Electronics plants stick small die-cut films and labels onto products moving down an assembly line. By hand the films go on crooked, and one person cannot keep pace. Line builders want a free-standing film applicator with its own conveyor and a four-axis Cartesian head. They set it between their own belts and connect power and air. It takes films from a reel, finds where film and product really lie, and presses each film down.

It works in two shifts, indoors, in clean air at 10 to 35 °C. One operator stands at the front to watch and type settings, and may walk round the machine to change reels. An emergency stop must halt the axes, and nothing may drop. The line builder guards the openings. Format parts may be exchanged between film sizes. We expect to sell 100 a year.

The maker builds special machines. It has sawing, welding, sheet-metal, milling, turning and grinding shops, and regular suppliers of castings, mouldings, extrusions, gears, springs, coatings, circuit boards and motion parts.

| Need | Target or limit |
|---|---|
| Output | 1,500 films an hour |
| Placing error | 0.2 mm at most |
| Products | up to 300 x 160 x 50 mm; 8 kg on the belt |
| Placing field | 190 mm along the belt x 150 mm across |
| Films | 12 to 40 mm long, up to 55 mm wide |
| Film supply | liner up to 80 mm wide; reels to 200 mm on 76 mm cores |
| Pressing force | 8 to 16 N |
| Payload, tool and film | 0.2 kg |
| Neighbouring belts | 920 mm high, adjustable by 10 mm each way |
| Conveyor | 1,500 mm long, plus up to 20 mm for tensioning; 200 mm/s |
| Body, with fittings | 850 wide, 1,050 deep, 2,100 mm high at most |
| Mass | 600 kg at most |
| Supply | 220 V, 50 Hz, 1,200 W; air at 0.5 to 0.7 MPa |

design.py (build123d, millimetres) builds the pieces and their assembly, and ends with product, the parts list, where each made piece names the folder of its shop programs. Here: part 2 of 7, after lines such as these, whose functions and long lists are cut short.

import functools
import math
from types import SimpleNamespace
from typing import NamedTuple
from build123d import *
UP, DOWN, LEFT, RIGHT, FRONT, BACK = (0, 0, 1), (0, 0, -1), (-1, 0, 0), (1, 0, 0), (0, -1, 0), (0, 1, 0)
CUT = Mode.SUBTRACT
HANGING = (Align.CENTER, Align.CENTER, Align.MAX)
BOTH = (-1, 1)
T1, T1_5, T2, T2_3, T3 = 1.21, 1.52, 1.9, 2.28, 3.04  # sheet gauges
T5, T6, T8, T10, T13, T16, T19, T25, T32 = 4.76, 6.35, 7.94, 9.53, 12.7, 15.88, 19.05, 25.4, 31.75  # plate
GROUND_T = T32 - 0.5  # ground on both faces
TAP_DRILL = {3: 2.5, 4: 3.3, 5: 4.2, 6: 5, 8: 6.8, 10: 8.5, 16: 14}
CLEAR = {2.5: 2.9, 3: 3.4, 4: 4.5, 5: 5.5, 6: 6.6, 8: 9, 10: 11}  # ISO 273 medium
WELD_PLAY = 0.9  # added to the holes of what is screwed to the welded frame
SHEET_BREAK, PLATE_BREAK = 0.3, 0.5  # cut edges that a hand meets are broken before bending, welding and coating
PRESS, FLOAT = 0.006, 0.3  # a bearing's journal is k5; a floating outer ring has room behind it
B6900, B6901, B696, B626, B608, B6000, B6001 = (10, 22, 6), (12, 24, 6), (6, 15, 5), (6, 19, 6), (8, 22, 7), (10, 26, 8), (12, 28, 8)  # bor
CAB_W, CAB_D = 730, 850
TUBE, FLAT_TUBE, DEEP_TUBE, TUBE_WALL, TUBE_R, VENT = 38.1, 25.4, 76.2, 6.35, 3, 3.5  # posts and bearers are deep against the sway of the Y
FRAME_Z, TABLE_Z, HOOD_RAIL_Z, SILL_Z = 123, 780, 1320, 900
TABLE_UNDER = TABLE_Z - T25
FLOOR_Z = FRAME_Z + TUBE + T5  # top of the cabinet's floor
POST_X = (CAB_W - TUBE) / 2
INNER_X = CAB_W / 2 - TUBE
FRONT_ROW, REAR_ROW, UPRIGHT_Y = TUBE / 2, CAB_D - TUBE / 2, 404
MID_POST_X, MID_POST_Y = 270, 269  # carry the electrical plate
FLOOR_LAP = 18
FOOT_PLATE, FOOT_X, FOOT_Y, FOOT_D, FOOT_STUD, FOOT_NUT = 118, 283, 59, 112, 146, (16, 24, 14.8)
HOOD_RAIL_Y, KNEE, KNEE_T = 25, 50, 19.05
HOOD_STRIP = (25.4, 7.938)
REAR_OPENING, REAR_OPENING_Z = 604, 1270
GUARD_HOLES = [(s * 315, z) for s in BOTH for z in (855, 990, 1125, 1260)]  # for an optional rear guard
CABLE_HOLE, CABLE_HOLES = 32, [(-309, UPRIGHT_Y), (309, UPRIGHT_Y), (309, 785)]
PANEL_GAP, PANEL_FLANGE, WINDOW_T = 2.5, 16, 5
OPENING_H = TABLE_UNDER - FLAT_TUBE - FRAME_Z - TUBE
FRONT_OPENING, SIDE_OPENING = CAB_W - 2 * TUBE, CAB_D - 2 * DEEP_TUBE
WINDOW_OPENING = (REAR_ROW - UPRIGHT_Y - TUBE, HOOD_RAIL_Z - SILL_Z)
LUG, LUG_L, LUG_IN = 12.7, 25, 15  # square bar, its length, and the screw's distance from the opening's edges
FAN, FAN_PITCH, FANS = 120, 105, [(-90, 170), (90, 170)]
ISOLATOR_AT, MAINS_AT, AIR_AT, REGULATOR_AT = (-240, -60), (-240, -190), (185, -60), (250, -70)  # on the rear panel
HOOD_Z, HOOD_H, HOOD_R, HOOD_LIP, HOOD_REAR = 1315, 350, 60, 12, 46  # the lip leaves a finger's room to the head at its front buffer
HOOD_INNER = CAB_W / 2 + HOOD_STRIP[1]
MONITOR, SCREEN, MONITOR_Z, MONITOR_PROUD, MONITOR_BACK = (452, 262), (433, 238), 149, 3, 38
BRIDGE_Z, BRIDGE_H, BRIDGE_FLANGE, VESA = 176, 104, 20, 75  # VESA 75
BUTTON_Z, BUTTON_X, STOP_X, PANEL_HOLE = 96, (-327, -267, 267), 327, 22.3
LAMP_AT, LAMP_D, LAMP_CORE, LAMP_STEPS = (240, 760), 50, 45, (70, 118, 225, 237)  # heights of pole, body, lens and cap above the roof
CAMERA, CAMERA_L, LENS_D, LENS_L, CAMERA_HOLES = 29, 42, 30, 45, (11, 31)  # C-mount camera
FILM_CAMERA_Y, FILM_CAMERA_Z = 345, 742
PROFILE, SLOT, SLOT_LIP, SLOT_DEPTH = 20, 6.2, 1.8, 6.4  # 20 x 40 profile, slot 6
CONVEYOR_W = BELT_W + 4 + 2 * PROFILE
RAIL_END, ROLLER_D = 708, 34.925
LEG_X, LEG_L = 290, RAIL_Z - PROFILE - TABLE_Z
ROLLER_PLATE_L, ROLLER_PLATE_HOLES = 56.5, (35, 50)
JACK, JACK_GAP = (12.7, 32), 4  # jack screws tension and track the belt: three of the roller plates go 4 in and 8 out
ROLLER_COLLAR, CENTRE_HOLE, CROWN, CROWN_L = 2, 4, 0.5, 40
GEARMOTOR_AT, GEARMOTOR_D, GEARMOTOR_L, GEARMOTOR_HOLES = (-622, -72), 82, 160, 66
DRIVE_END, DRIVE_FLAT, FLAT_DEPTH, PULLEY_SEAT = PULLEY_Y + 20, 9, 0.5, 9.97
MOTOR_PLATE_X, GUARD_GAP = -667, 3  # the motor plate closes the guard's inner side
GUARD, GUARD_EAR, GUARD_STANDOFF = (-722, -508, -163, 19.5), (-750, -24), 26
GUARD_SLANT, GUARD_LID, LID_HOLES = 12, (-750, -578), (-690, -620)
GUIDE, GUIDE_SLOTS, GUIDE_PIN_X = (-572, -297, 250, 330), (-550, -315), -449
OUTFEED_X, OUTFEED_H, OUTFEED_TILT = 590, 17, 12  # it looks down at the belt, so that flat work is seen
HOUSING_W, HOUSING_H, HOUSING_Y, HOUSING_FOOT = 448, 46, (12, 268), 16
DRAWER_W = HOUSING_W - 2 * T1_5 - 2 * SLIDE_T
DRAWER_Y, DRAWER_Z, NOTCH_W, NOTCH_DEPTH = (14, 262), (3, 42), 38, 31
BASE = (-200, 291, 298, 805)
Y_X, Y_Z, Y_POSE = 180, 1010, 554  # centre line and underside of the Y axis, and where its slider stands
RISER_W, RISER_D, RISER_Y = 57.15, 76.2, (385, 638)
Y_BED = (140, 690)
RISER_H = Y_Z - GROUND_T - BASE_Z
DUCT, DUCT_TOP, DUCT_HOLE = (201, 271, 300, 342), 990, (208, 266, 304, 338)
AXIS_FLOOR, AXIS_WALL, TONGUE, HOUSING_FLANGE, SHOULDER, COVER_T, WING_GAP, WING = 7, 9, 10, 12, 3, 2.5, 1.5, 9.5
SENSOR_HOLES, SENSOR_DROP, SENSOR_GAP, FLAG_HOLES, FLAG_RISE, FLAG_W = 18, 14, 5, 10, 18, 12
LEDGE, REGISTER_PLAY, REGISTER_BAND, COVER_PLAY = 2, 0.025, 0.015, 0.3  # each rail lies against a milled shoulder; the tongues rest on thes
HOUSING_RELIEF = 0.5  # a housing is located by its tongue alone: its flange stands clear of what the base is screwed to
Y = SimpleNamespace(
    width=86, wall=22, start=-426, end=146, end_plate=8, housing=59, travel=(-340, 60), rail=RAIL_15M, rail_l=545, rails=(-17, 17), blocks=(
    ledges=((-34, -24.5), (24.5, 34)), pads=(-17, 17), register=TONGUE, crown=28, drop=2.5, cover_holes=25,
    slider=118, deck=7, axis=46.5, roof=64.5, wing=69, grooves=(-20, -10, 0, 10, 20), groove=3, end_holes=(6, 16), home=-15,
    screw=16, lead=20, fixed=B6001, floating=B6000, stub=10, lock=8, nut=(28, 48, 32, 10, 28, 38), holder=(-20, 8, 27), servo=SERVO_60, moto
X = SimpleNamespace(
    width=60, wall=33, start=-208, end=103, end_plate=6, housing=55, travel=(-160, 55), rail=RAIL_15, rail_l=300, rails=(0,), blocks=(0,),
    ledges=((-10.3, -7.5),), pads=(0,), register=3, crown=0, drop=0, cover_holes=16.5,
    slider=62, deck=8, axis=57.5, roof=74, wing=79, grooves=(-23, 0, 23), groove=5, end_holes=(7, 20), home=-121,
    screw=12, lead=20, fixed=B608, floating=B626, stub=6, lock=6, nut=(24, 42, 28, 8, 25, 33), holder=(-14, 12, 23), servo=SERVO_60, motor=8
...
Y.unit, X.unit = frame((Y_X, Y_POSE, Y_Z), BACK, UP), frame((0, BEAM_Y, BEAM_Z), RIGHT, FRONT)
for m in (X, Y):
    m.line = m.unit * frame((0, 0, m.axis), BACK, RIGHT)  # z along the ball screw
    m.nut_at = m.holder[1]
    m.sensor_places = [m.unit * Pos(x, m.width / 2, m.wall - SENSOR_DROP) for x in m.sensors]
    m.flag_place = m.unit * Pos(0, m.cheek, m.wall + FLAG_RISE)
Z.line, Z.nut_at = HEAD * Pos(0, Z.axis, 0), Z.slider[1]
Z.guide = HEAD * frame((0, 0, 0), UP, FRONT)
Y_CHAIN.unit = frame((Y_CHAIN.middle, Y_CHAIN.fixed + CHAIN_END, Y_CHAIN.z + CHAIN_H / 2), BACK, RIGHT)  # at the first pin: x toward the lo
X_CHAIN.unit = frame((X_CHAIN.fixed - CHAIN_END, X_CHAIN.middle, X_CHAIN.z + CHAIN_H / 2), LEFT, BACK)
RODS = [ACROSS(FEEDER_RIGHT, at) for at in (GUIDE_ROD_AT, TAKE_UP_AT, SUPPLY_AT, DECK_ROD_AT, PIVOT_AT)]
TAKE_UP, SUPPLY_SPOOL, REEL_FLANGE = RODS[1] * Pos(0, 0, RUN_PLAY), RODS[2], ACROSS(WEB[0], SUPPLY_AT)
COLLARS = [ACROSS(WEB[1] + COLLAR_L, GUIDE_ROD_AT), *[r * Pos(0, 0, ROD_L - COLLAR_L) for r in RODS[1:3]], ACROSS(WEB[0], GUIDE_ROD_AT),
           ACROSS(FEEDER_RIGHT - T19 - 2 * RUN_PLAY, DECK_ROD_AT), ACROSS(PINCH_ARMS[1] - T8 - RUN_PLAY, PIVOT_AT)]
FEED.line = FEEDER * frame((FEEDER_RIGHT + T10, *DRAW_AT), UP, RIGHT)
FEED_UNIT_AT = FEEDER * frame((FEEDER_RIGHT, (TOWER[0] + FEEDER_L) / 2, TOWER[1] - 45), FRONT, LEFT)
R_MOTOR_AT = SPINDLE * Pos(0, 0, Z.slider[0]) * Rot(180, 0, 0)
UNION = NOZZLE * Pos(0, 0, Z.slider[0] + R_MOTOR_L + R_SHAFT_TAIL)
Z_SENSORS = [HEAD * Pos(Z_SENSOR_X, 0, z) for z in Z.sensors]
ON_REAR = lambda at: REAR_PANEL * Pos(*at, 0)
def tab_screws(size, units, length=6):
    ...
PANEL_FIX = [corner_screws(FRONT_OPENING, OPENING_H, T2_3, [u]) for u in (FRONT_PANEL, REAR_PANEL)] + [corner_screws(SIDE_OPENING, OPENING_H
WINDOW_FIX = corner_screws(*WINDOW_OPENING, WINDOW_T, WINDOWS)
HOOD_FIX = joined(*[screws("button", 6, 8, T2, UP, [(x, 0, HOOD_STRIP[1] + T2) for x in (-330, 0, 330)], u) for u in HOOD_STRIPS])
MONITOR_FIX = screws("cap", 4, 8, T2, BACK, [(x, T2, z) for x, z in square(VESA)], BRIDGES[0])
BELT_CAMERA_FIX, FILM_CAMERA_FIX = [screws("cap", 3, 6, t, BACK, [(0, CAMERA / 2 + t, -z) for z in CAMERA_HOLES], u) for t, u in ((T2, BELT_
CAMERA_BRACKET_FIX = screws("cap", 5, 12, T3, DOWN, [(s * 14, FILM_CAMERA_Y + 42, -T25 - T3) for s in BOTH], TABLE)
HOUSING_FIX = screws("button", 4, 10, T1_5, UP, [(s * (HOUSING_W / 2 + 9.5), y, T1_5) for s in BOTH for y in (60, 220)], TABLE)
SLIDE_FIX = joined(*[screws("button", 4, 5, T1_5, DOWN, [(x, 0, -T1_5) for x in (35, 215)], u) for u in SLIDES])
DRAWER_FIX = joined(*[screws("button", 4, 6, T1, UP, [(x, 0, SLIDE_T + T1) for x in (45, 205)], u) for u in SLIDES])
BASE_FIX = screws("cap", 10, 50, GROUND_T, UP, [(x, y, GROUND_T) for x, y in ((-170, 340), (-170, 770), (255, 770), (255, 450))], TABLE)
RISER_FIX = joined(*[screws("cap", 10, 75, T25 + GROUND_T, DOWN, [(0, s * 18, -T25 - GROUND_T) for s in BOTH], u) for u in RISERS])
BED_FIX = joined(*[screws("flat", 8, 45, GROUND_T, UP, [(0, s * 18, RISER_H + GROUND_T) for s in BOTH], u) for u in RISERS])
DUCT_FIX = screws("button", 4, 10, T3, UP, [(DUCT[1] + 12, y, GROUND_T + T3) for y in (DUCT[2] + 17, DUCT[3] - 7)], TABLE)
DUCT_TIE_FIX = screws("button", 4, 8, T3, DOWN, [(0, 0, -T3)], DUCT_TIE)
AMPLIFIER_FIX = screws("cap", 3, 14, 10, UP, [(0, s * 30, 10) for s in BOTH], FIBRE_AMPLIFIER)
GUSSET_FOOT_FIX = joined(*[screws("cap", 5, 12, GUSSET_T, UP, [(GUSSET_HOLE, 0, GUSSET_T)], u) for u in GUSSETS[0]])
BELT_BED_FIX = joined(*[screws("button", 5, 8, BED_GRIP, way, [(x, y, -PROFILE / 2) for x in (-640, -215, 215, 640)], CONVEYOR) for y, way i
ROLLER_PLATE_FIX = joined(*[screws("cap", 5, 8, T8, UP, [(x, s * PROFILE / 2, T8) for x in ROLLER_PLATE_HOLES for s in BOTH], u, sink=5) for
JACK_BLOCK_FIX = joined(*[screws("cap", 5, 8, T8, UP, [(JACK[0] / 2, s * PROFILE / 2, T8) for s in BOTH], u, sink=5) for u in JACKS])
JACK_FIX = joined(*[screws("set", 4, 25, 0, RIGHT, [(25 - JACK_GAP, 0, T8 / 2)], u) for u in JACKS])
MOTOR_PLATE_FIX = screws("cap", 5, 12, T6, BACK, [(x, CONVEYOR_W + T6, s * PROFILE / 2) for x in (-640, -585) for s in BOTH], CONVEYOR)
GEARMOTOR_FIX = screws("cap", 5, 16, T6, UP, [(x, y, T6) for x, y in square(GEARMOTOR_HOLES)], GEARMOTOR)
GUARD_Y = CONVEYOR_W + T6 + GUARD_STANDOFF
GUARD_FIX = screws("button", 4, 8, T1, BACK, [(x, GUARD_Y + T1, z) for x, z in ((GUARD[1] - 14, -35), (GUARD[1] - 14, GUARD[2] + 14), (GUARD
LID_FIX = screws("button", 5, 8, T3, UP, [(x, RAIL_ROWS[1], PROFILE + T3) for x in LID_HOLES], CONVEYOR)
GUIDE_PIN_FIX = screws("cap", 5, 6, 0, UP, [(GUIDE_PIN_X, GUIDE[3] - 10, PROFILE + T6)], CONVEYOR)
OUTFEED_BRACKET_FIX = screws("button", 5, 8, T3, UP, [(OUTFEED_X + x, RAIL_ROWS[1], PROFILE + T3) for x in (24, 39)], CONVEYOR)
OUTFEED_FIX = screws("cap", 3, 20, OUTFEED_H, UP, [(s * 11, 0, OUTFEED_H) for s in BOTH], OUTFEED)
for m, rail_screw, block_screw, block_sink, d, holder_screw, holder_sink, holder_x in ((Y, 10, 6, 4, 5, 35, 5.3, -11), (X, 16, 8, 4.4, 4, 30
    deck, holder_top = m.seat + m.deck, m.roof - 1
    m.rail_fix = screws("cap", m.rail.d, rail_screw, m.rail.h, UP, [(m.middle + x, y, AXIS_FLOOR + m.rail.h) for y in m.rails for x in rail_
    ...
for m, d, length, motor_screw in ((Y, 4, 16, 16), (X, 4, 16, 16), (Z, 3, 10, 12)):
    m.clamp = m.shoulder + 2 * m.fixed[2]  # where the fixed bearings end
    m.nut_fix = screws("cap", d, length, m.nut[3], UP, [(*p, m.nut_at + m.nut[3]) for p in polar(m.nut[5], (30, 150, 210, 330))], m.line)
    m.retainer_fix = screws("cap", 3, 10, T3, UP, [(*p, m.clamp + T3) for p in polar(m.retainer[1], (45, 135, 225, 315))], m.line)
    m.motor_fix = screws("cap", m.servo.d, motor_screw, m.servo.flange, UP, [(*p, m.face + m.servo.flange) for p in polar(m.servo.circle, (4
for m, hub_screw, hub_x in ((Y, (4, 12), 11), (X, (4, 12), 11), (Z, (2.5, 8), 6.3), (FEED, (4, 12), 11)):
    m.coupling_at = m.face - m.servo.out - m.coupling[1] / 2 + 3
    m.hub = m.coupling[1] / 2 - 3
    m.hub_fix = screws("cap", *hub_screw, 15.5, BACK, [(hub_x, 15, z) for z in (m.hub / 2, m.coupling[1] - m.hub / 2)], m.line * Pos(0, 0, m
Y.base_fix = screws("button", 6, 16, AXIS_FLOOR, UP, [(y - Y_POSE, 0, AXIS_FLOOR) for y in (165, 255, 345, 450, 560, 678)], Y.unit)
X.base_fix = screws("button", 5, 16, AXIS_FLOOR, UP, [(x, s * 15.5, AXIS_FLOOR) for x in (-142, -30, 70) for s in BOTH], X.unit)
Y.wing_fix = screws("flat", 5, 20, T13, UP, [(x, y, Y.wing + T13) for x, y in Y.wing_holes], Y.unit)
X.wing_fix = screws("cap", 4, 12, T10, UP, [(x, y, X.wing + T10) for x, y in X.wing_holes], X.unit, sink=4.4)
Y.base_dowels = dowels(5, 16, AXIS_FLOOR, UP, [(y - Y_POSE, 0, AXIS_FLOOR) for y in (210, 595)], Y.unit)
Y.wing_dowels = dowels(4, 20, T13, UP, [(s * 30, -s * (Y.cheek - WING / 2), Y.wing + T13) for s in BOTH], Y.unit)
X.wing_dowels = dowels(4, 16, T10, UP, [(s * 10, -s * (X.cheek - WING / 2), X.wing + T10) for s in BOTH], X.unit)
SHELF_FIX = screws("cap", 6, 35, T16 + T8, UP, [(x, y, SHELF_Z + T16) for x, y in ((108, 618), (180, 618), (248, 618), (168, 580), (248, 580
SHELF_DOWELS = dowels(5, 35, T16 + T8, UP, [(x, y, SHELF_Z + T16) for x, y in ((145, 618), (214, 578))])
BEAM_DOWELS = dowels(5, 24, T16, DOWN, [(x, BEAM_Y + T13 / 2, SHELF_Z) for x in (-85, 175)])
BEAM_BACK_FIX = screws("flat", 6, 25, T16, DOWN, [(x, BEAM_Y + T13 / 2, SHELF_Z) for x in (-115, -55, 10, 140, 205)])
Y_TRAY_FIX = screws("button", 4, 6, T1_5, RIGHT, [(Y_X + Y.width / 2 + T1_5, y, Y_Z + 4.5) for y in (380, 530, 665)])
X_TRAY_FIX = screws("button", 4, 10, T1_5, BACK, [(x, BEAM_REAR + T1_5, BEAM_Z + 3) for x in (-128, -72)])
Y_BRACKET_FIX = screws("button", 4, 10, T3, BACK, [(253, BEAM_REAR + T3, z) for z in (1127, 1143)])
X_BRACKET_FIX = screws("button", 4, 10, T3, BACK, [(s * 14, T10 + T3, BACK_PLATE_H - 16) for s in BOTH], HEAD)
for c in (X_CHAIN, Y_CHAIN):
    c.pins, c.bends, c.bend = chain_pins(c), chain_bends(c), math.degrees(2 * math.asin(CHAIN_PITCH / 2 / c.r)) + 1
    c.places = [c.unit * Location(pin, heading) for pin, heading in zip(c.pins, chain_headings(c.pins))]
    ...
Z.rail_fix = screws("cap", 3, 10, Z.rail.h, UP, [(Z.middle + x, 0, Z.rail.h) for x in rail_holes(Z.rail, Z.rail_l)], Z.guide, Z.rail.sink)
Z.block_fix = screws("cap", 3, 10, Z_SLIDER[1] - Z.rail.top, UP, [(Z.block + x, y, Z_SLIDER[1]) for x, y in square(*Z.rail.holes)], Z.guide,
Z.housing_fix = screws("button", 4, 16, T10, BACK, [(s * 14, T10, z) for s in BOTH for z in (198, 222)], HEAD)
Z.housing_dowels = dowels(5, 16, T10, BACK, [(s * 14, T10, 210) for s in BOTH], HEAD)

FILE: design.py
Z.sensor_fix = joined(*[screws("cap", 3, 12, Z_SENSOR[1] - 2, FRONT, [(0, 2 - Z_SENSOR[1], Z_SENSOR_HOLE)], u) for u in Z_SENSORS])
MOTOR_SHELF_FIX = screws("cap", 4, 16, T8, DOWN, [(s * 15.5, y, Z.slider[0] - T8) for s in BOTH for y in (-21, -40)], HEAD)
R_MOTOR_FIX = screws("cap", 3, 12, T8, UP, [(x, y, T8) for x, y in square(NEMA17)], R_MOTOR_AT)
STAY_FIX = screws("cap", 3, 6, STAY_T, UP, [(*STAY_AT, UNION_STAY - R_SHAFT_TAIL + STAY_T)], UNION)
STAY_FOOT = STAY_FIX.seats[0] * Pos(0, 0, -STAY_T - UNION_STAY)
SLEEVE_FIX = screws("set", 4, 6, 0, RIGHT, [(R_SHAFT[0] / 2 - FLAT_DEPTH + 6, 0, SLEEVE_Z[1] - 6)], SPINDLE)
KEY_FIX = screws("set", 4, 4, 0, RIGHT, [(SPLINE_NUT[0] / 2 - KEYWAY[2] + 4, 0, KEY_Z)], SPINDLE)
PAD_FIX = screws("set", 4, 10, 0, RIGHT, [(STEM_FLAT + 10, 0, PAD_TOP - PAD_FLAT)], SPINDLE)
EJECTOR_FIX = screws("cap", 3, 30, 24, FRONT, [(s * 15, -Z_HOUSING[1] - 24, z) for s, z in ((-1, 193), (1, 213))], HEAD)
HEAD_COVER_FIX = joined(*[screws("button", 3, 6, T1_5, (s, 0, 0), [(s * HEAD_W / 2, T10 / 2, z) for z in (30, 240)], HEAD) for s in BOTH])

# ---------------------------------------------------------------- screws: feeder
FEEDER_WALLS = (FEEDER_LEFT + T10 / 2, FEEDER_RIGHT + T10 / 2)
FEEDER_FIX = screws("cap", 6, 20, T10, UP, [(x, y, T10) for x in (FEEDER_FOOT[0] + 11, FEEDER_FOOT[1] - 11) for y in (30, FEEDER_L - 30)], FEEDER)
FEEDER_DOWELS = dowels(5, 20, T10, UP, [(FEEDER_FOOT[1] - 11, y, T10) for y in (60, FEEDER_L - 60)], FEEDER)
CHEEK_FIX, SIDE_PLATE_FIX = [screws("flat", 5, 20, T10, DOWN, [(x, y, 0) for y in ys], FEEDER) for x, ys in zip(FEEDER_WALLS, ((10, CHEEK_L - 10), (20, 180, 380)))]
FEED_MOTOR_FIX = screws("cap", 5, 70, FEED.face + 5, UP, [(x, y, FEED.face + 5) for x, y in square(NEMA23)], FEED.line)
PINCH_FIX = [screws(head, 4, 16, T8, way, [(x, *PINCH_AT)], FEEDER) for head, x, way in (("flat", PINCH_ARMS[0], RIGHT), ("button", PINCH_ARMS[1] - T8, LEFT))]
LEVER_FIX = screws("cap", 4, 12, T6, UP, [(x - T8 / 2, PINCH_SPRING.at[1] + s * 4.5, LEVER_Z + T6) for x in PINCH_ARMS for s in BOTH], FEEDER)
SPRING_PIN_FIX = [screws("cap", 5, 6, 0, way, [(*PINCH_SPRING.at, z)], FEEDER) for z, way in ((T10, UP), (LEVER_Z, DOWN))]  # their heads centre the spring
ROD_FIX = joined(*[screws("flat", 6, 20, T10, DOWN, [(0, 0, -T10)], u) for u in RODS])
COLLAR_FIX = joined(*[screws("set", 4, 5, 0, RIGHT, [(ROD_D / 2 + 5, 0, COLLAR_L / 2)], u) for u in COLLARS])
PICK_FIX = screws("flat", 4, 12, T5, UP, [(x, y, DECK_Z) for x in FEEDER_WALLS for y in (10, CHEEK_L - 10)], FEEDER)
PEEL_FIX = screws("flat", 4, 16, T5, UP, [(FEEDER_WALLS[1], y, DECK_Z) for y in (80, 101, 122)], FEEDER)
ARM_TOP = DECK_ROD_AT[1] + ARM_BACK
HOLD_DOWN_FIX = screws("flat", 4, 16, ARM_TOP - BAR_Z - LUG, UP, [(FEEDER_RIGHT - RUN_PLAY - T19 / 2 + s * 4.7, HOLD_DOWN_Y, ARM_TOP) for s in BOTH], FEEDER)
THUMB_SCREW = REEL_FLANGE * facing((CORE_D / 2 + 16, 0, T10 / 2), RIGHT)
FEED_UNIT_FIX = tab_screws(FEED_UNIT, [FEED_UNIT_AT], 8)
DECK_OVER = 2  # the deck plates stand out beyond the walls

# ---------------------------------------------------------------- screws: electrics
ON_PLATE = lambda at: ELECTRICS * Pos(*at, 0)
PLATE_FIX = screws("button", 6, 12, T5, UP, [(s * MID_POST_X, z, 0) for s in BOTH for z in (PLATE_Z[0] + 30, PLATE_Z[1] - 30)], ELECTRICS)
UNIT_FIX = joined(*[tab_screws(size, [ON_PLATE(at) for at in ats]) for size, ats in ((AMPLIFIER, AMPLIFIERS), (DRIVER, DRIVERS), (LIGHT_UNIT, [LIGHT_AT]), (SPEED_UNIT, [SPEED_AT]), (FILTER, [FILTER_AT]), (SUPPLY, [SUPPLY_AT_PLATE]))])
WIRE_DUCT_FIX = screws("button", 4, 6, 2, UP, [(s * 220, y, 2) for y in DUCT_ROWS for s in BOTH], ELECTRICS)
DIN_FIX = screws("button", 4, 6, 1, UP, [(x, DIN_ROW, 1) for x in (DIN_X[0] + 8, DIN_X[1] - 8)], ELECTRICS)
EARTHS = [ON_PLATE((200, 230)), frame((185, BEAM_REAR, 1130), LEFT, BACK), frame((250, 150, FLOOR_Z), LEFT, UP),  # electrical plate, beam, frame
          ON_REAR((-180, -190)) * frame((0, 0, -T2_3), LEFT, DOWN), BRIDGES[1] * frame((200, T2, 0), UP, BACK)]  # rear panel, hood
LUG_STACK = 1.6  # a serrated washer that cuts the coat, and the lug
EARTH_FIX = [screws("cap", 5, 8, LUG_STACK, UP, [(0, 0, LUG_STACK)], place) for place in EARTHS[:3]] + [screws("button", 5, 10, t, DOWN, [(0, 0, -t)], place) for t, place in zip((T2_3, T2), EARTHS[3:])]
BOARD_PLACE = ON_PLATE(BOARD_AT) * Pos(0, 0, BOARD_STANDOFF)
BOARD_FIX = screws("cap", 3, 6, BOARD_T, UP, [(x, y, BOARD_T) for x, y in square(*BOARD_HOLES)], BOARD_PLACE)
PC_PLACE = Pos(*PC_AT, FLOOR_Z)
PC_FIX = screws("cap", 5, 8, TAB_T, UP, [(x, y, TAB_T) for x, y in square(PC[0] + 2 * TAB + 4, PC[1] - 80)], PC_PLACE)
FAN_FIX = joined(*[screws("button", 4, 8, T2_3, UP, square(FAN_PITCH), ON_REAR(at)) for at in FANS])
REGULATOR_FIX = screws("button", 4, 8, T2_3, DOWN, [(s * 14, 30, -T2_3) for s in BOTH], ON_REAR(REGULATOR_AT))


# ================================================================ frame
def tube(length, h=TUBE, w=TUBE, vent_at=None, edge=0):
    """Steel tube along z from 0, with a vent hole for welding."""
    with BuildPart() as part:
        with BuildSketch():
            RectangleRounded(w, h, TUBE_R)
            Rectangle(w - 2 * TUBE_WALL, h - 2 * TUBE_WALL, mode=CUT)
        extrude(amount=length)
        break_ends(Axis.Z, edge)
        bore([facing((0, h / 2, vent_at or length / 2), BACK)], VENT, TUBE_WALL)
    return part.part


def make_corner_post():
    return tube(TABLE_UNDER - FRAME_Z, DEEP_TUBE)


def make_rear_post():
    return tube(TABLE_UNDER - FLAT_TUBE - FLOOR_Z, DEEP_TUBE)


def make_floor_bearer(edge=SHEET_BREAK):
    return tube(FRONT_OPENING, TUBE, DEEP_TUBE, edge=edge)


def make_table_bearer():
    return tube(FRONT_OPENING, FLAT_TUBE, DEEP_TUBE)


def make_cross_rail():
    return tube(FRONT_OPENING)


def make_side_rail():
    return tube(SIDE_OPENING)


def make_top_cross_rail():
    return tube(FRONT_OPENING, FLAT_TUBE)


def make_top_side_rail():
    return tube(SIDE_OPENING, FLAT_TUBE)


def make_sill():
    return tube(WINDOW_OPENING[0])


def make_hood_rail():
    return tube(CAB_D - HOOD_RAIL_Y)


def make_upright():
    return tube(HOOD_RAIL_Z - TABLE_Z, vent_at=40)


def make_amplifier_upright():
    with BuildPart() as part:
        add(make_upright())
        tapped(AMPLIFIER_FIX.seen_from(Pos(POST_X, UPRIGHT_Y, TABLE_Z)), through=TUBE_WALL)
    return part.part


def make_mid_post():
    with BuildPart() as part:
        add(tube(TABLE_UNDER - FLOOR_Z))
        tapped(PLATE_FIX.only(0, 1).seen_from(Pos(-MID_POST_X, MID_POST_Y, FLOOR_Z)), through=TUBE_WALL)
    return part.part


def make_knee():
    """A solid gusset under the hood's overhang, mitred at both ends."""
    with BuildPart() as part:
        half = KNEE / math.sqrt(2)
        prism(Plane.XZ, [(-half, 0), (half, 0), (half - KNEE_T, KNEE_T), (KNEE_T - half, KNEE_T)], -TUBE / 2, TUBE / 2)
    return part.part


def make_foot_plate():
    with BuildPart() as part:
        outer = CAB_W / 2 - FOOT_X
        plate(outer - FOOT_PLATE, outer, -FOOT_Y, FOOT_Y, -T13, T13, TUBE_R)
        bore([WORLD], 16, T13)  # M16
    return part.part


def make_floor_plate():
    with BuildPart() as part:
        edge, notch_x, notch_y = TUBE - FLOOR_LAP, TUBE + 2, DEEP_TUBE + 2
        plate(edge - CAB_W / 2, CAB_W / 2 - edge, edge, CAB_D - edge, -T5, T5, 0)
        for x, y in square(CAB_W, CAB_D):
            plate(x - notch_x, x + notch_x, CAB_D / 2 + y - notch_y, CAB_D / 2 + y + notch_y, -T5, T5, 4, CUT)
        tapped(*[fix.seen_from(Pos(0, 0, FLOOR_Z)) for fix in (PC_FIX, EARTH_FIX[2])], through=T5)
    return part.part


def make_table_plate(edge=PLATE_BREAK):
    with BuildPart() as part:
        plate(-CAB_W / 2, CAB_W / 2, 0, CAB_D, -T25, T25, TUBE_R)
        break_edges(T25, edge)
        plate(*DUCT_HOLE, -T25, T25, 8, CUT)
        bore([Pos(0, FILM_CAMERA_Y)], 50, T25)
        bore([Pos(*at) for at in CABLE_HOLES], CABLE_HOLE, T25)
        clearance(RISER_FIX.seen_from(TABLE))
        tapped(BASE_FIX, through=T25)
        tapped(HOUSING_FIX, CAMERA_BRACKET_FIX, GUSSET_FOOT_FIX.seen_from(TABLE))
    return part.part


def make_hood_strip():
    with BuildPart() as part:
        block(-380, 380, -HOOD_STRIP[0] / 2, HOOD_STRIP[0] / 2, 0, HOOD_STRIP[1])
        tapped(HOOD_FIX.only(0, 1, 2), through=HOOD_STRIP[1])
    return part.part


def make_rear_frame(edge=SHEET_BREAK):
    with BuildPart() as part:
        plate(-INNER_X, INNER_X, TABLE_Z, HOOD_RAIL_Z, 0, T3, 0)
        plate(-REAR_OPENING / 2, REAR_OPENING / 2, 0, REAR_OPENING_Z, 0, T3, 2, CUT)
        bore([Pos(x, z, T3) for x, z in GUARD_HOLES], CLEAR[5], T3)
        break_edges(T3, edge)
    return part.part


def make_panel_lug():
    with BuildPart() as part:
        block(LUG_IN - LUG_L, LUG_IN, -LUG / 2, LUG / 2, -LUG, 0)
        bore([WORLD], 5, LUG)  # M5
    return part.part


def panel(opening):
    """A cover with its top and bottom edges folded in; its outer face is z = 0."""
    w, h = opening / 2 - PANEL_GAP, OPENING_H / 2 - PANEL_GAP
    fold(Plane.YZ, [(h, -PANEL_FLANGE), (h, 0), (-h, 0), (-h, -PANEL_FLANGE)], T2_3, -w, w)


def make_front_panel(edge=SHEET_BREAK):
    with BuildPart() as part:
        panel(FRONT_OPENING)
        break_edges(T2_3, edge)
        clearance(PANEL_FIX[0], play=WELD_PLAY)
    return part.part


def make_side_panel(edge=SHEET_BREAK):
    with BuildPart() as part:
        panel(SIDE_OPENING)
        with BuildSketch():  # air inlet
            with Locations((0, -170)), GridLocations(110, 14, 3, 5):
                SlotOverall(90, 5)
        extrude(amount=-T2_3, mode=CUT)
        break_edges(T2_3, edge)
        clearance(PANEL_FIX[2].only(0, 1, 2, 3), play=WELD_PLAY)
    return part.part


def make_rear_panel(edge=SHEET_BREAK):
    with BuildPart() as part:
        panel(FRONT_OPENING)
        with BuildSketch():  # fan grilles
            for y in range(-45, 46, 10):
                with Locations(*[(x0, y0 + y) for x0, y0 in FANS]):
                    SlotOverall(round(2 * math.sqrt(56**2 - y**2)), 6)
        extrude(amount=-T2_3, mode=CUT)
        break_edges(T2_3, edge)
        clearance(PANEL_FIX[1], play=WELD_PLAY)
        bore([Pos(*ISOLATOR_AT), Pos(*MAINS_AT), Pos(*AIR_AT)], PANEL_HOLE, T2_3)
        clearance(FAN_FIX.seen_from(REAR_PANEL), REGULATOR_FIX.seen_from(REAR_PANEL), EARTH_FIX[3].seen_from(REAR_PANEL))
    return part.part


def make_side_window():
    with BuildPart() as part:
        w, h = [size / 2 - PANEL_GAP for size in WINDOW_OPENING]
        plate(-w, w, -h, h, -WINDOW_T, WINDOW_T, 3)
        bore(WINDOW_FIX.places[:4], 7, WINDOW_T)  # room for the pane to grow
    return part.part


# ================================================================ hood
def make_hood_skin(edge=SHEET_BREAK):
    with BuildPart() as part:
        fold(Plane.YZ, [(CAB_D, HOOD_REAR), (CAB_D, HOOD_H), (0, HOOD_H), (0, 0), (HOOD_LIP, 0)], T2, -HOOD_INNER - T2, HOOD_INNER + T2, {2: HOOD_R - T2})
        with BuildSketch(Plane.XZ):
            with Locations((0, MONITOR_Z)):
                RectangleRounded(MONITOR[0] + 2, MONITOR[1] + 2, 4)
        extrude(amount=-T2, mode=CUT)
        break_edges(T2, edge)
        bore([facing((x, 0, BUTTON_Z), FRONT) for x in (*BUTTON_X, STOP_X)], PANEL_HOLE, T2)
        bore([Pos(*LAMP_AT, HOOD_H)], PANEL_HOLE, T2)
    return part.part


def make_hood_side(edge=SHEET_BREAK):
    with BuildPart() as part:
        corners = [(T2, T2), (CAB_D - T2, T2), (CAB_D - T2, HOOD_H - T2), (T2, HOOD_H - T2)]
        prism(Plane.YZ, corners, -T2, 0, [(corners[0], T2), (corners[2], T2), (corners[3], HOOD_R - T2)])
        break_edges(T2, edge)
        clearance(HOOD_FIX.only(0, 1, 2).seen_from(HOOD * Pos(-HOOD_INNER, 0, 0)), play=WELD_PLAY)
    return part.part


def make_hood_bridge():  # one carries the monitor and one the belt camera
    with BuildPart() as part:
        h = BRIDGE_H / 2
        fold(Plane.YZ, [(BRIDGE_FLANGE, h), (0, h), (0, -h), (BRIDGE_FLANGE, -h)], T2, -HOOD_INNER, HOOD_INNER)
        clearance(MONITOR_FIX, BELT_CAMERA_FIX.seen_from(BRIDGES[1]), EARTH_FIX[4].seen_from(BRIDGES[1]))
    return part.part


# ================================================================ drawer, base plate and riser
def make_drawer_housing(edge=SHEET_BREAK):
    with BuildPart() as part:
        w, foot = HOUSING_W / 2 - T1_5, HOUSING_W / 2 + HOUSING_FOOT
        fold(Plane.XZ, [(-foot, 0), (-w, 0), (-w, HOUSING_H - T1_5), (w, HOUSING_H - T1_5), (w, 0), (foot, 0)], T1_5, -HOUSING_Y[1], -HOUSING_Y[0])
        break_edges(T1_5, edge)
        clearance(HOUSING_FIX, SLIDE_FIX.seen_from(TABLE))
    return part.part


def make_drawer_tray(edge=SHEET_BREAK):
    with BuildPart() as part:
        w, (y0, y1), (z0, z1), relief = DRAWER_W / 2, DRAWER_Y, DRAWER_Z, 2 * T1
        with BuildPart():  # the sides
            fold(Plane.XZ, [(-w, z1), (-w, z0), (w, z0), (w, z1)], T1, relief - y1, -y0 - relief)
            break_edges(T1, edge)
        with BuildPart():  # front and back
            fold(Plane.YZ, [(y0, z1), (y0, z0), (y1, z0), (y1, z1)], T1, relief - w, w - relief)
            with BuildSketch(Plane.XZ.offset(-y0)):  # finger notch
                with Locations((0, z1)):
                    SlotOverall(2 * NOTCH_DEPTH, NOTCH_W, rotation=90)
            extrude(amount=-T1, mode=CUT)
            break_edges(T1, edge)
        clearance(DRAWER_FIX.seen_from(TABLE))
    return part.part


def make_base_plate(edge=PLATE_BREAK):  # the ground datum of the Y axis and the feeder
    with BuildPart() as part:
        plate(*BASE, 0, GROUND_T, 8)
        plate(*DUCT_HOLE[:2], 0, DUCT_HOLE[3], 0, GROUND_T, 8, CUT)
        plate(-40, 40, 0, FILM_CAMERA_Y + 40, 0, GROUND_T, 20, CUT)
        break_edges(GROUND_T, edge)
        clearance(BASE_FIX, RISER_FIX.seen_from(TABLE))
        tapped(DUCT_FIX, FEEDER_FIX.seen_from(TABLE))
        dowel_seats(FEEDER_DOWELS.seen_from(TABLE))
    return part.part


def make_riser_leg():
    with BuildPart() as part:
        block(-RISER_W / 2, RISER_W / 2, -RISER_D / 2, RISER_D / 2, 0, RISER_H)
        tapped(RISER_FIX.only(0, 1), BED_FIX.only(0, 1))
    return part.part


def make_y_bed():
    with BuildPart() as part:
        block(Y_BED[0] - Y_POSE, Y_BED[1] - Y_POSE, -RISER_W / 2, RISER_W / 2, -GROUND_T, 0)
        clearance(BED_FIX.seen_from(Y.unit))
        tapped(Y.base_fix)
        dowel_seats(Y.base_dowels)
    return part.part


def make_cable_duct():
    with BuildPart() as part:
        x0, x1, y0, y1 = DUCT
        fold(Plane.XY, [(x0, y1), (x0, y0), (x1, y0), (x1, y1)], T3, GROUND_T + 3 * T3, DUCT_TOP - TABLE_Z)
        fold(Plane.XZ, [(x1 - T3, GROUND_T + 20), (x1 - T3, GROUND_T), (x1 + 20, GROUND_T)], T3, -y1, -y0 - 3 * T3)
        block(x0, x0 + 14, y0, y1, Y_Z - GROUND_T - 4 - TABLE_Z, DUCT_TOP, CUT)  # clears the Y bed
        clearance(DUCT_FIX, DUCT_TIE_FIX.seen_from(TABLE))
    return part.part


def make_camera_bracket():
    with BuildPart() as part:
        y = FILM_CAMERA_Y + CAMERA / 2
        fold(Plane.YZ, [(y + 38, -T25), (y, -T25), (y, FILM_CAMERA_Z - CAMERA_L - TABLE_Z)], T3, -24, 24)
        clearance(CAMERA_BRACKET_FIX, FILM_CAMERA_FIX.seen_from(TABLE))
    return part.part

def make_electrical_plate(edge=SHEET_BREAK):
    with BuildPart() as part:
        plate(-PLATE_W / 2, PLATE_W / 2, *PLATE_Z, -T5, T5, 5)
        break_edges(T5, edge)
        clearance(PLATE_FIX, play=WELD_PLAY)
        tapped(UNIT_FIX.seen_from(ELECTRICS), WIRE_DUCT_FIX, DIN_FIX, EARTH_FIX[0].seen_from(ELECTRICS), through=T5)
        bore([Pos(BOARD_AT[0] + x, BOARD_AT[1] + y) for x, y in square(*BOARD_HOLES)], 3, T5)  # M3
    return part.part


def make_output_board():  # switches the Z brake, the two valves and the lamp
    with BuildPart() as part:
        plate(-BOARD[0] / 2, BOARD[0] / 2, -BOARD[1] / 2, BOARD[1] / 2, 0, BOARD_T, 0)
        bore(BOARD_FIX.places, 3.2, BOARD_T)
    return part.part


# ================================================================ conveyor
def profile(length):
    """20 x 40 aluminium profile with six slots, along z from 0; it is 40 wide along x."""
    half = [(SLOT / 2, 0), (SLOT / 2, -SLOT_LIP), (5.5, -SLOT_LIP), (5.5, -3.4), (2.5, -SLOT_DEPTH)]
    with BuildPart() as part:
        with BuildSketch():
            RectangleRounded(2 * PROFILE, PROFILE, 1.5)
            mouths = [Location((x, y), 90 - 90 * math.copysign(1, y)) for x, y in square(PROFILE)] + [Location((s * PROFILE, 0), -90 * s) for s in BOTH]
            with Locations(*mouths):
                Polygon(*[(-x, y) for x, y in half], *half[::-1], align=None, mode=CUT)
            with GridLocations(PROFILE, 0, 2, 1):
                Circle(TAP_DRILL[5] / 2, mode=CUT)
            Polygon((-2.7, -8), (2.7, -8), (2.7, -5.6), (6, -2.3), (6, 2.3), (2.7, 5.6), (2.7, 8), (-2.7, 8), (-2.7, 5.6), (-6, 2.3), (-6, -2.3), (-2.7, -5.6), align=None, mode=CUT)
        extrude(amount=length)
    return part.part


def make_conveyor_rail():
    return profile(2 * RAIL_END)


def make_conveyor_leg():
    return profile(LEG_L)


def make_belt_bed(edge=SHEET_BREAK):
    with BuildPart() as part:
        y0, y1, top = PROFILE, CONVEYOR_W - PROFILE, ROLLER_D / 2
        fold(Plane.YZ, [(y1, -16), (y1, top), (y0, top), (y0, -16)], T1_5, -RAIL_END, RAIL_END)
        break_edges(T1_5, edge)
        clearance(BELT_BED_FIX)
    return part.part


def roller_plate(relief):
    with BuildPart() as part:
        with BuildSketch():
            Circle(PROFILE)
            Rectangle(ROLLER_PLATE_L, 2 * PROFILE, align=(Align.MIN, Align.CENTER))
        extrude(amount=T8)
        inside = [facing((0, 0, 0), DOWN)]
        bore(inside, B6900[1], B6900[2] + FLOAT)
        bore(inside, 17, relief)
        lead_in(inside[0], B6900[1])
        clearance(ROLLER_PLATE_FIX.only(0, 1, 2, 3))
    return part.part


def make_drive_roller_plate():
    return roller_plate(T8)


def make_idler_roller_plate():
    return roller_plate(B6900[2] + FLOAT + 0.5)


def make_jack_block():
    with BuildPart() as part:
        block(0, JACK[0], -JACK[1] / 2, JACK[1] / 2, 0, T8)
        clearance(JACK_BLOCK_FIX.only(0, 1))
        bore([facing((JACK[0], 0, T8 / 2), RIGHT)], JACK_FIX.d, JACK[0])  # M4
    return part.part


def roller_end(length):
    """Half section from the tip of a journal so long: the pulley's seat if there is one, the bearing's seat, its collar and the taper that crowns the roller."""
    r, journal, collar = ROLLER_D / 2, (B6900[0] + PRESS) / 2, 6.5
    tip, step = (PULLEY_SEAT / 2, [(PULLEY_SEAT / 2, -T8), (journal, -B6900[2])]) if length > T8 else (journal, [])
    return [(tip - 0.5, -length), (tip, 0.5 - length), *step, (journal, 0), (collar, 0), (collar, ROLLER_COLLAR), (r - CROWN, ROLLER_COLLAR), (r, CROWN_L)]


def roller_outline(front, rear):
    return [(0, -front), *roller_end(front), *[(x, CONVEYOR_W - z) for x, z in roller_end(rear)[::-1]], (0, CONVEYOR_W + rear)]


def make_idler_roller():
    with BuildPart() as part:
        turned(roller_outline(B6900[2], B6900[2]))
    return part.part


def make_drive_roller():
    with BuildPart() as part:
        turned(roller_outline(T8, DRIVE_END - CONVEYOR_W))
        block(B6900[0] / 2 - FLAT_DEPTH, 6, -5, 5, DRIVE_END - DRIVE_FLAT, DRIVE_END, CUT)  # flat for the pulley's set screw
        cone([facing((0, 0, -T8), DOWN)], CENTRE_HOLE)
    return part.part


def make_motor_plate():
    with BuildPart() as part:
        x0, x1, z0 = GUARD[0] + GUARD_GAP, GUARD[1] - GUARD_GAP, GUARD[2] + GUARD_GAP
        corners = [(x0, z0), (x1, z0), (x1, PROFILE), (MOTOR_PLATE_X, PROFILE), (MOTOR_PLATE_X, -PROFILE - 1), (x0, -PROFILE - 1)]
        prism(Plane.XZ, corners, -CONVEYOR_W - T6, -CONVEYOR_W, [(c, 3) for c in corners])
        bore([facing((GEARMOTOR_AT[0], CONVEYOR_W + T6, GEARMOTOR_AT[1]), BACK)], 34.5, T6)
        clearance(MOTOR_PLATE_FIX, GEARMOTOR_FIX.seen_from(CONVEYOR))
        bore(GUARD_FIX.places, 4, T6, T1 + GUARD_STANDOFF)  # M4, for the standoffs
    return part.part


GUARD_RIM = CONVEYOR_W + T8 + 1
GUARD_EDGE = [(GUARD_EAR[0] + 2 * T1, GUARD_EAR[1]), (GUARD[0] + 2 * T1, GUARD_EAR[1] - GUARD_SLANT)]  # under the roller's pulley
GUARD_FILLER = CONVEYOR * frame((GUARD_EDGE[0][0], GUARD_RIM, GUARD_EDGE[0][1]), (GUARD[0] - GUARD_EAR[0], 0, -GUARD_SLANT), (GUARD_SLANT, 0, GUARD[0] - GUARD_EAR[0]))


def make_drive_guard(edge=SHEET_BREAK):
    with BuildPart() as part:
        (x0, x1, z0, z1), (ear_x, ear_z) = GUARD, GUARD_EAR
        back, rim, relief = GUARD_Y + T1, GUARD_RIM, 2 * T1
        block(x0 + relief, x1 - relief, GUARD_Y, back, z0 + relief, z1 - relief)
        prism(Plane.XZ, [*GUARD_EDGE, (x0 + relief, z1 - relief), (ear_x + relief, z1 - relief)], -back, -GUARD_Y)
        lap = 3 * T1  # each flange's bend runs out into the back
        for plane, corners, start, end in (
                (Plane.YZ, [(rim, z0), (back, z0), (back, z0 + lap)], x0 + relief, x1 - relief),
                (Plane.YZ, [(back, z1 - lap), (back, z1), (rim, z1)], ear_x + relief, x1 - relief),
                (Plane.XY, [(x1, rim), (x1, back), (x1 - lap, back)], z0 + relief, z1 - relief),
                (Plane.XY, [(x0 + lap, back), (x0, back), (x0, rim)], z0 + relief, ear_z - GUARD_SLANT),
                (Plane.XY, [(ear_x + lap, back), (ear_x, back), (ear_x, rim)], ear_z, z1 - relief)):
            with BuildPart():  # one flange
                fold(plane, corners, T1, start, end)
                break_edges(T1, edge)
        clearance(GUARD_FIX)
    return part.part


def make_guard_filler():  # welded in, as the blank has no metal for this flange
    with BuildPart() as part:
        block(0, math.dist(*GUARD_EDGE), 0, GUARD_Y - GUARD_RIM, 0, T1)
    return part.part


def make_guard_lid():
    with BuildPart() as part:
        plate(*GUARD_LID, CONVEYOR_W - PROFILE + 1, GUARD_Y + T1, PROFILE, T3)
        clearance(LID_FIX)
    return part.part


def make_infeed_guide():
    with BuildPart() as part:
        plate(*GUIDE, PROFILE, T6, 3)
        with BuildSketch(Plane.XY.offset(PROFILE)):
            with Locations(*[(x, GUIDE[2]) for x in GUIDE_SLOTS]):
                SlotOverall(2 * (GUIDE[3] - GUIDE[2] - 12), CLEAR[5], rotation=90)
        extrude(amount=T6, mode=CUT)
        tapped(GUIDE_PIN_FIX, through=T6)
    return part.part


def make_outfeed_bracket():
    with BuildPart() as part:
        y, z = polar(2 * 18, [OUTFEED_TILT])[0]
        fold(Plane.YZ, [(CONVEYOR_W - PROFILE + 1, PROFILE), (CONVEYOR_W, PROFILE), (CONVEYOR_W + y, PROFILE + z)], T3, OUTFEED_X - 20, OUTFEED_X + 47)
        clearance(OUTFEED_BRACKET_FIX)
        tapped(OUTFEED_FIX.seen_from(CONVEYOR), through=T3)
    return part.part


# ================================================================ X and Y axes
def axis_base(m):
    with BuildPart() as part:
        w, inner = m.width / 2, m.width / 2 - AXIS_WALL
        outline = [(-w, 0), (w, 0), (w, m.wall), (inner, m.wall), (inner, AXIS_FLOOR), (-inner, AXIS_FLOOR), (-inner, m.wall), (-w, m.wall)]
        prism(Plane.YZ, outline, m.start, m.end, [((s * w, m.wall), 0.5) for s in BOTH])
        for y0, y1 in m.ledges:
            block(m.start, m.end, y0, y1, AXIS_FLOOR, AXIS_FLOOR + LEDGE)
        clearance(m.base_fix)
        tapped(m.rail_fix, through=AXIS_FLOOR)
        tapped(m.end_fix, m.housing_fix, m.sensor_fix)
        if m is Y:
            tapped(Y_TRAY_FIX.seen_from(m.unit))
            doweled(m.base_dowels)
    return part.part


def both_sides(half):
    return [*half, *[(-y, z) for y, z in half[::-1]]]


def axis_cover(m, edge):
    """With its four screws out, it slides off over the end plate for greasing."""
    with BuildPart() as part:
        w, top = m.width / 2, m.roof + COVER_T
        ribs = [p for y in m.grooves[::-1] for p in ((y + m.groove / 2, top), (y + m.groove / 2 - 0.8, top - 0.8), (y - m.groove / 2 + 0.8, top - 0.8), (y - m.groove / 2, top))]
        inside, outside = [(m.crown + COVER_PLAY, m.roof), (m.crown + COVER_PLAY + m.drop, m.roof - m.drop)], [(m.crown + 1.5 + m.drop, top - m.drop), (m.crown + 1.5, top)]
        side = [(w - COVER_T, m.roof - m.drop), (w - COVER_T, m.skirt), (w, m.skirt), (w, top - m.drop - 1.5), (w - 1.5, top - m.drop)]
        side = [*inside, *side, *outside] if m.drop else side
        prism(Plane.YZ, [*side, *ribs, *[(-y, z) for y, z in side[::-1]]], m.start - m.end_plate, m.end)
        break_ends(Axis.X, edge)
        clearance(m.cover_fix)
    return part.part


def tongue(m, face, way):
    """Registers the bearing in the base's milled channel, and carries the cover. The X axis's is parted, to make room for the buffer."""
    w, foot = m.width / 2 - AXIS_WALL - REGISTER_PLAY, AXIS_FLOOR + LEDGE
    if m.register < TONGUE:
        prism(Plane.YZ, both_sides([(w, foot), (w, m.wall - 9)]), face, face + way * m.register)
        foot = m.skirt - 1.3
    top = [(w, m.roof - w + m.crown), (m.crown, m.roof)] if m.drop else [(w, m.roof)]
    prism(Plane.YZ, both_sides([(w, foot), *top]), face, face + way * TONGUE)


def lead_in(place, d):
    with Locations(place):
        Cone(d / 2, d / 2 + 0.5, 0.5, align=HANGING, mode=CUT)


def axis_end_plate(m):
    with BuildPart() as part:
        w, inside, low = m.width / 2, m.width / 2 - COVER_T - COVER_PLAY, m.drop + 2 * COVER_PLAY
        top = [(inside, m.roof - low), (m.crown + low, m.roof - low), (m.crown, m.roof)] if m.drop else [(inside, m.roof)]
        hollows = [(inside, m.skirt - 2), *top[1:2]]
        prism(Plane.YZ, both_sides([(w, 0), (w, m.wall), hollows[0], *top]), m.start - m.end_plate, m.start, [(c, 6) for c in both_sides(hollows)])
        tongue(m, m.start, 1)
        mouth = facing((m.start + TONGUE, 0, m.axis), RIGHT)
        bore([mouth], m.floating[1], m.floating[2] + 3)
        lead_in(mouth, m.floating[1])
        clearance(m.end_fix)
        tapped(m.cover_fix.only(0, 1))
    return part.part


def motor_bores(m, unit):
    """The motor's pilot, the seat of the fixed bearings and their shoulder, all from the motor's side."""
    line = unit.inverse() * m.line
    mouth = line * Pos(0, 0, m.face)
    bore([mouth], m.servo.pilot, m.face - m.clamp + NIP)
    bore([mouth], m.fixed[1], m.face - m.shoulder)
    bore([mouth], m.fixed[1] - 4, m.face - m.shoulder + SHOULDER)
    lead_in(mouth, m.servo.pilot)
    lead_in(line * Pos(0, 0, m.clamp - NIP), m.fixed[1])
    bore([line * facing((m.servo.size / 2 + 2, 0, m.coupling_at + m.coupling[1] / 2), RIGHT)], m.coupling[1] - 4, m.servo.size / 2)  # for the coupling's key
    tapped(m.retainer_fix.seen_from(unit), through=m.clamp - m.shoulder + SHOULDER)
    tapped(m.motor_fix.seen_from(unit))


def axis_housing(m):
    with BuildPart() as part:
        half = m.servo.size / 2
        flange = max(half, m.width / 2 - HOUSING_RELIEF)
        block(m.end, m.end + HOUSING_FLANGE, -flange, flange, HOUSING_RELIEF, m.axis + half)
        block(m.end, m.face, -half, half, m.axis - half, m.axis + half)
        tongue(m, m.end, -1)
        motor_bores(m, m.unit)
        clearance(m.housing_fix)
        tapped(m.cover_fix.only(2, 3))
    return part.part


def axis_slider(m):
    with BuildPart() as part:
        block(-m.slider / 2, m.slider / 2, -m.cheek, m.cheek, m.seat, m.wing)
        block(-m.slider, m.slider, WING - m.cheek, m.cheek - WING, m.seat + m.deck, m.wing, CUT)  # the cover passes between the wings
        clearance(m.block_fix)
        tapped(m.holder_fix, through=m.deck)
        tapped(m.wing_fix, m.flag_fix.seen_from(m.unit))
        dowel_seats(m.wing_dowels)
    return part.part


def nut_holder(m):
    with BuildPart() as part:
        x0, x1, w = m.holder
        block(x0, x1, -w, w, m.seat + m.deck, m.roof - 1)
        mouth = facing((x1, 0, m.axis), RIGHT)
        bore([mouth], m.nut[0], x1 - x0)
        lead_in(mouth, m.nut[0])
        clearance(m.holder_fix)
        tapped(m.nut_fix.seen_from(m.unit))
    return part.part


def retainer(m):
    with BuildPart() as part:
        rod(m.retainer[0], m.clamp, m.clamp + T3)
        rod(m.fixed[1] - 3, m.clamp, m.clamp + T3, mode=CUT)
        clearance(m.retainer_fix)
    return part.part


def make_y_base():
    return axis_base(Y)


def make_y_cover(edge=SHEET_BREAK):
    return axis_cover(Y, edge)


def make_y_end_plate():
    return axis_end_plate(Y)


def make_y_housing():
    return axis_housing(Y)


def make_y_slider():
    return axis_slider(Y)


def make_y_nut_holder():
    return nut_holder(Y)


def make_y_retainer():
    return retainer(Y)


def make_x_base():
    return axis_base(X)


def make_x_cover(edge=SHEET_BREAK):
    return axis_cover(X, edge)


def make_x_end_plate():
    return axis_end_plate(X)


def make_x_housing():
    return axis_housing(X)


def make_x_slider():
    return axis_slider(X)


def make_x_nut_holder():
    return nut_holder(X)


def make_x_retainer():
    return retainer(X)


def make_z_retainer():
    return retainer(Z)


def make_sensor_flag():
    with BuildPart() as part:
        half = [(FLAG_W / 2, -FLAG_RISE - 7), (FLAG_W / 2, -13), (9, -8), (9, 5)]
        prism(Plane.XZ, [*[(-x, z) for x, z in half[::-1]], *half], -T2, 0)
        clearance(X.flag_fix)
    return part.part


# ================================================================ beam
def make_carriage_plate():
    with BuildPart() as part:
        x0, x1, y0, y1 = CARRIAGE
        corners = [(x0, y0 + CARRIAGE_CORNER), (x0 + CARRIAGE_CORNER, y0), (x1, y0), (x1, y1), (x0, y1)]
        prism(Plane.XY, corners, CARRIAGE_Z, CARRIAGE_Z + T13, [(c, 4) for c in corners])
        clearance(Y.wing_fix.seen_from(WORLD))
        doweled(Y.wing_dowels.seen_from(WORLD))
        tapped(SHELF_FIX, through=T13)
        dowel_seats(SHELF_DOWELS, through=T13)
    return part.part


def make_beam_spacer():
    with BuildPart() as part:
        plate(*SPACER, SHELF_Z - T8, T8, 3)
        clearance(SHELF_FIX)
        doweled(SHELF_DOWELS)
    return part.part


def make_beam_shelf():
    with BuildPart() as part:
        plate(*SHELF, SHELF_Z, T16, 3)
        plate(X.end - SHELF_RELIEF_R, CAB_W, 0, BEAM_Y, SHELF_Z + T16 - SHELF_RELIEF, SHELF_RELIEF, SHELF_RELIEF_R, CUT)
        clearance(SHELF_FIX, BEAM_BACK_FIX)
        doweled(SHELF_DOWELS, BEAM_DOWELS)
    return part.part


def make_beam_back():
    with BuildPart() as part:
        (x0, x1), foot, top, (high, low, step) = SHELF[:2], SHELF_Z + T16, BEAM_Z + X.width / 2, BEAM_STEP
        prism(Plane.XZ, [(x0, foot), (x1, foot), (x1, step), (low, step), (high, top), (x0, top)], -BEAM_REAR, -BEAM_Y, [((low, step), 12)])
        tapped(X.base_fix.seen_from(WORLD), X_TRAY_FIX, Y_BRACKET_FIX, EARTH_FIX[1].seen_from(WORLD), through=T13)
        tapped(BEAM_BACK_FIX)
        dowel_seats(BEAM_DOWELS)
    return part.part


def make_y_chain_tray(edge=SHEET_BREAK):
    with BuildPart() as part:
        x0, x1, z = Y_X + Y.width / 2 + T1_5, Y_CHAIN.middle + Y_CHAIN.width / 2 + 8, Y_CHAIN.z - T1_5
        fold(Plane.XZ, [(x0, Y_Z - 4), (x0, z), (x1, z), (x1, z + 14)], T1_5, -Y_TRAY[1], -Y_TRAY[0])
        break_edges(T1_5, edge)
        clearance(Y_TRAY_FIX, Y_CHAIN.fixed_fix.seen_from(WORLD))
    return part.part


def make_x_chain_tray():
    with BuildPart() as part:
        y0, z = BEAM_REAR + T1_5, X_CHAIN.z - T1_5
        fold(Plane.YZ, [(y0, BEAM_Z - 6), (y0, z), (X_CHAIN.middle + X_CHAIN.width / 2 + 3, z)], T1_5, *X_TRAY)
        clearance(X_TRAY_FIX, X_CHAIN.fixed_fix.seen_from(WORLD))
    return part.part


def make_y_chain_bracket():
    with BuildPart() as part:
        y0, z = BEAM_REAR + T3, Y_CHAIN.z + 2 * Y_CHAIN.r - T3
        fold(Plane.YZ, [(y0, 1120), (y0, z), (Y_CHAIN.moving + 25, z)], T3, Y_CHAIN.middle - 33, Y_CHAIN.middle + 38)
        block(SHELF[1], CAB_W, BEAM_REAR, y0, 0, BEAM_STEP[2], CUT)
        clearance(Y_BRACKET_FIX, Y_CHAIN.moving_fix.seen_from(WORLD))
    return part.part


def make_x_chain_bracket():
    with BuildPart() as part:
        y0, z = T10 + T3, BACK_PLATE_H - T3
        fold(Plane.YZ, [(y0, z - 24), (y0, z), (X_CHAIN.middle + X_CHAIN.width / 2 + 2 - HEAD_Y, z)], T3, -21, 21)
        clearance(X_BRACKET_FIX, X_CHAIN.moving_fix.seen_from(HEAD))
    return part.part


# ================================================================ head
def make_head_back_plate():
    with BuildPart() as part:
        block(T1_5 - HEAD_W / 2, HEAD_W / 2 - T1_5, 0, T10, 0, BACK_PLATE_H)
        clearance(X.wing_fix.seen_from(HEAD), Z.housing_fix)
        doweled(X.wing_dowels.seen_from(HEAD), Z.housing_dowels)
        tapped(Z.rail_fix.seen_from(HEAD), Z.sensor_fix.seen_from(HEAD), X_BRACKET_FIX, through=T10)
        bore([facing((0, 0, z), FRONT) for z in Z.buffers], 5, T10)  # M5, for the stop pins
        tapped(HEAD_COVER_FIX)
    return part.part


def make_z_housing():
    with BuildPart() as part:
        block(-Z_HOUSING[0], Z_HOUSING[0], -Z_HOUSING[1], 0, Z.shoulder - SHOULDER, Z.face)
        motor_bores(Z, HEAD)
        tapped(Z.housing_fix, EJECTOR_FIX)
        dowel_seats(Z.housing_dowels)
    return part.part


def make_z_slider():
    with BuildPart() as part:
        block(-Z_SLIDER[0], Z_SLIDER[0], -Z_SLIDER[1], -Z.rail.top, *Z.slider)
        mouth = Pos(0, Z.axis, Z.nut_at)
        bore([mouth], Z.nut[0], Z.nut[4] + 1)
        bore([mouth], Z.screw + 1, Z.slider[1] - Z.slider[0])
        lead_in(mouth, Z.nut[0])
        clearance(Z.block_fix.seen_from(HEAD))
        tapped(Z.nut_fix.seen_from(HEAD), MOTOR_SHELF_FIX)
    return part.part


def make_motor_shelf():
    with BuildPart() as part:
        plate(-Z_HOUSING[0], Z_HOUSING[0], NOZZLE_Y - 23, -Z.rail.top, Z.slider[0] - T8, T8, 3)
        bore([Pos(0, NOZZLE_Y, Z.slider[0])], NEMA17_PILOT, 2.5)  # NEMA 17
        bore([Pos(0, NOZZLE_Y, Z.slider[0])], R_SHAFT[0] + 2.5, T8)
        bore([Pos(0, Z.axis, Z.slider[0])], Z.screw + 2.5, T8)
        clearance(MOTOR_SHELF_FIX, R_MOTOR_FIX.seen_from(HEAD))
    return part.part
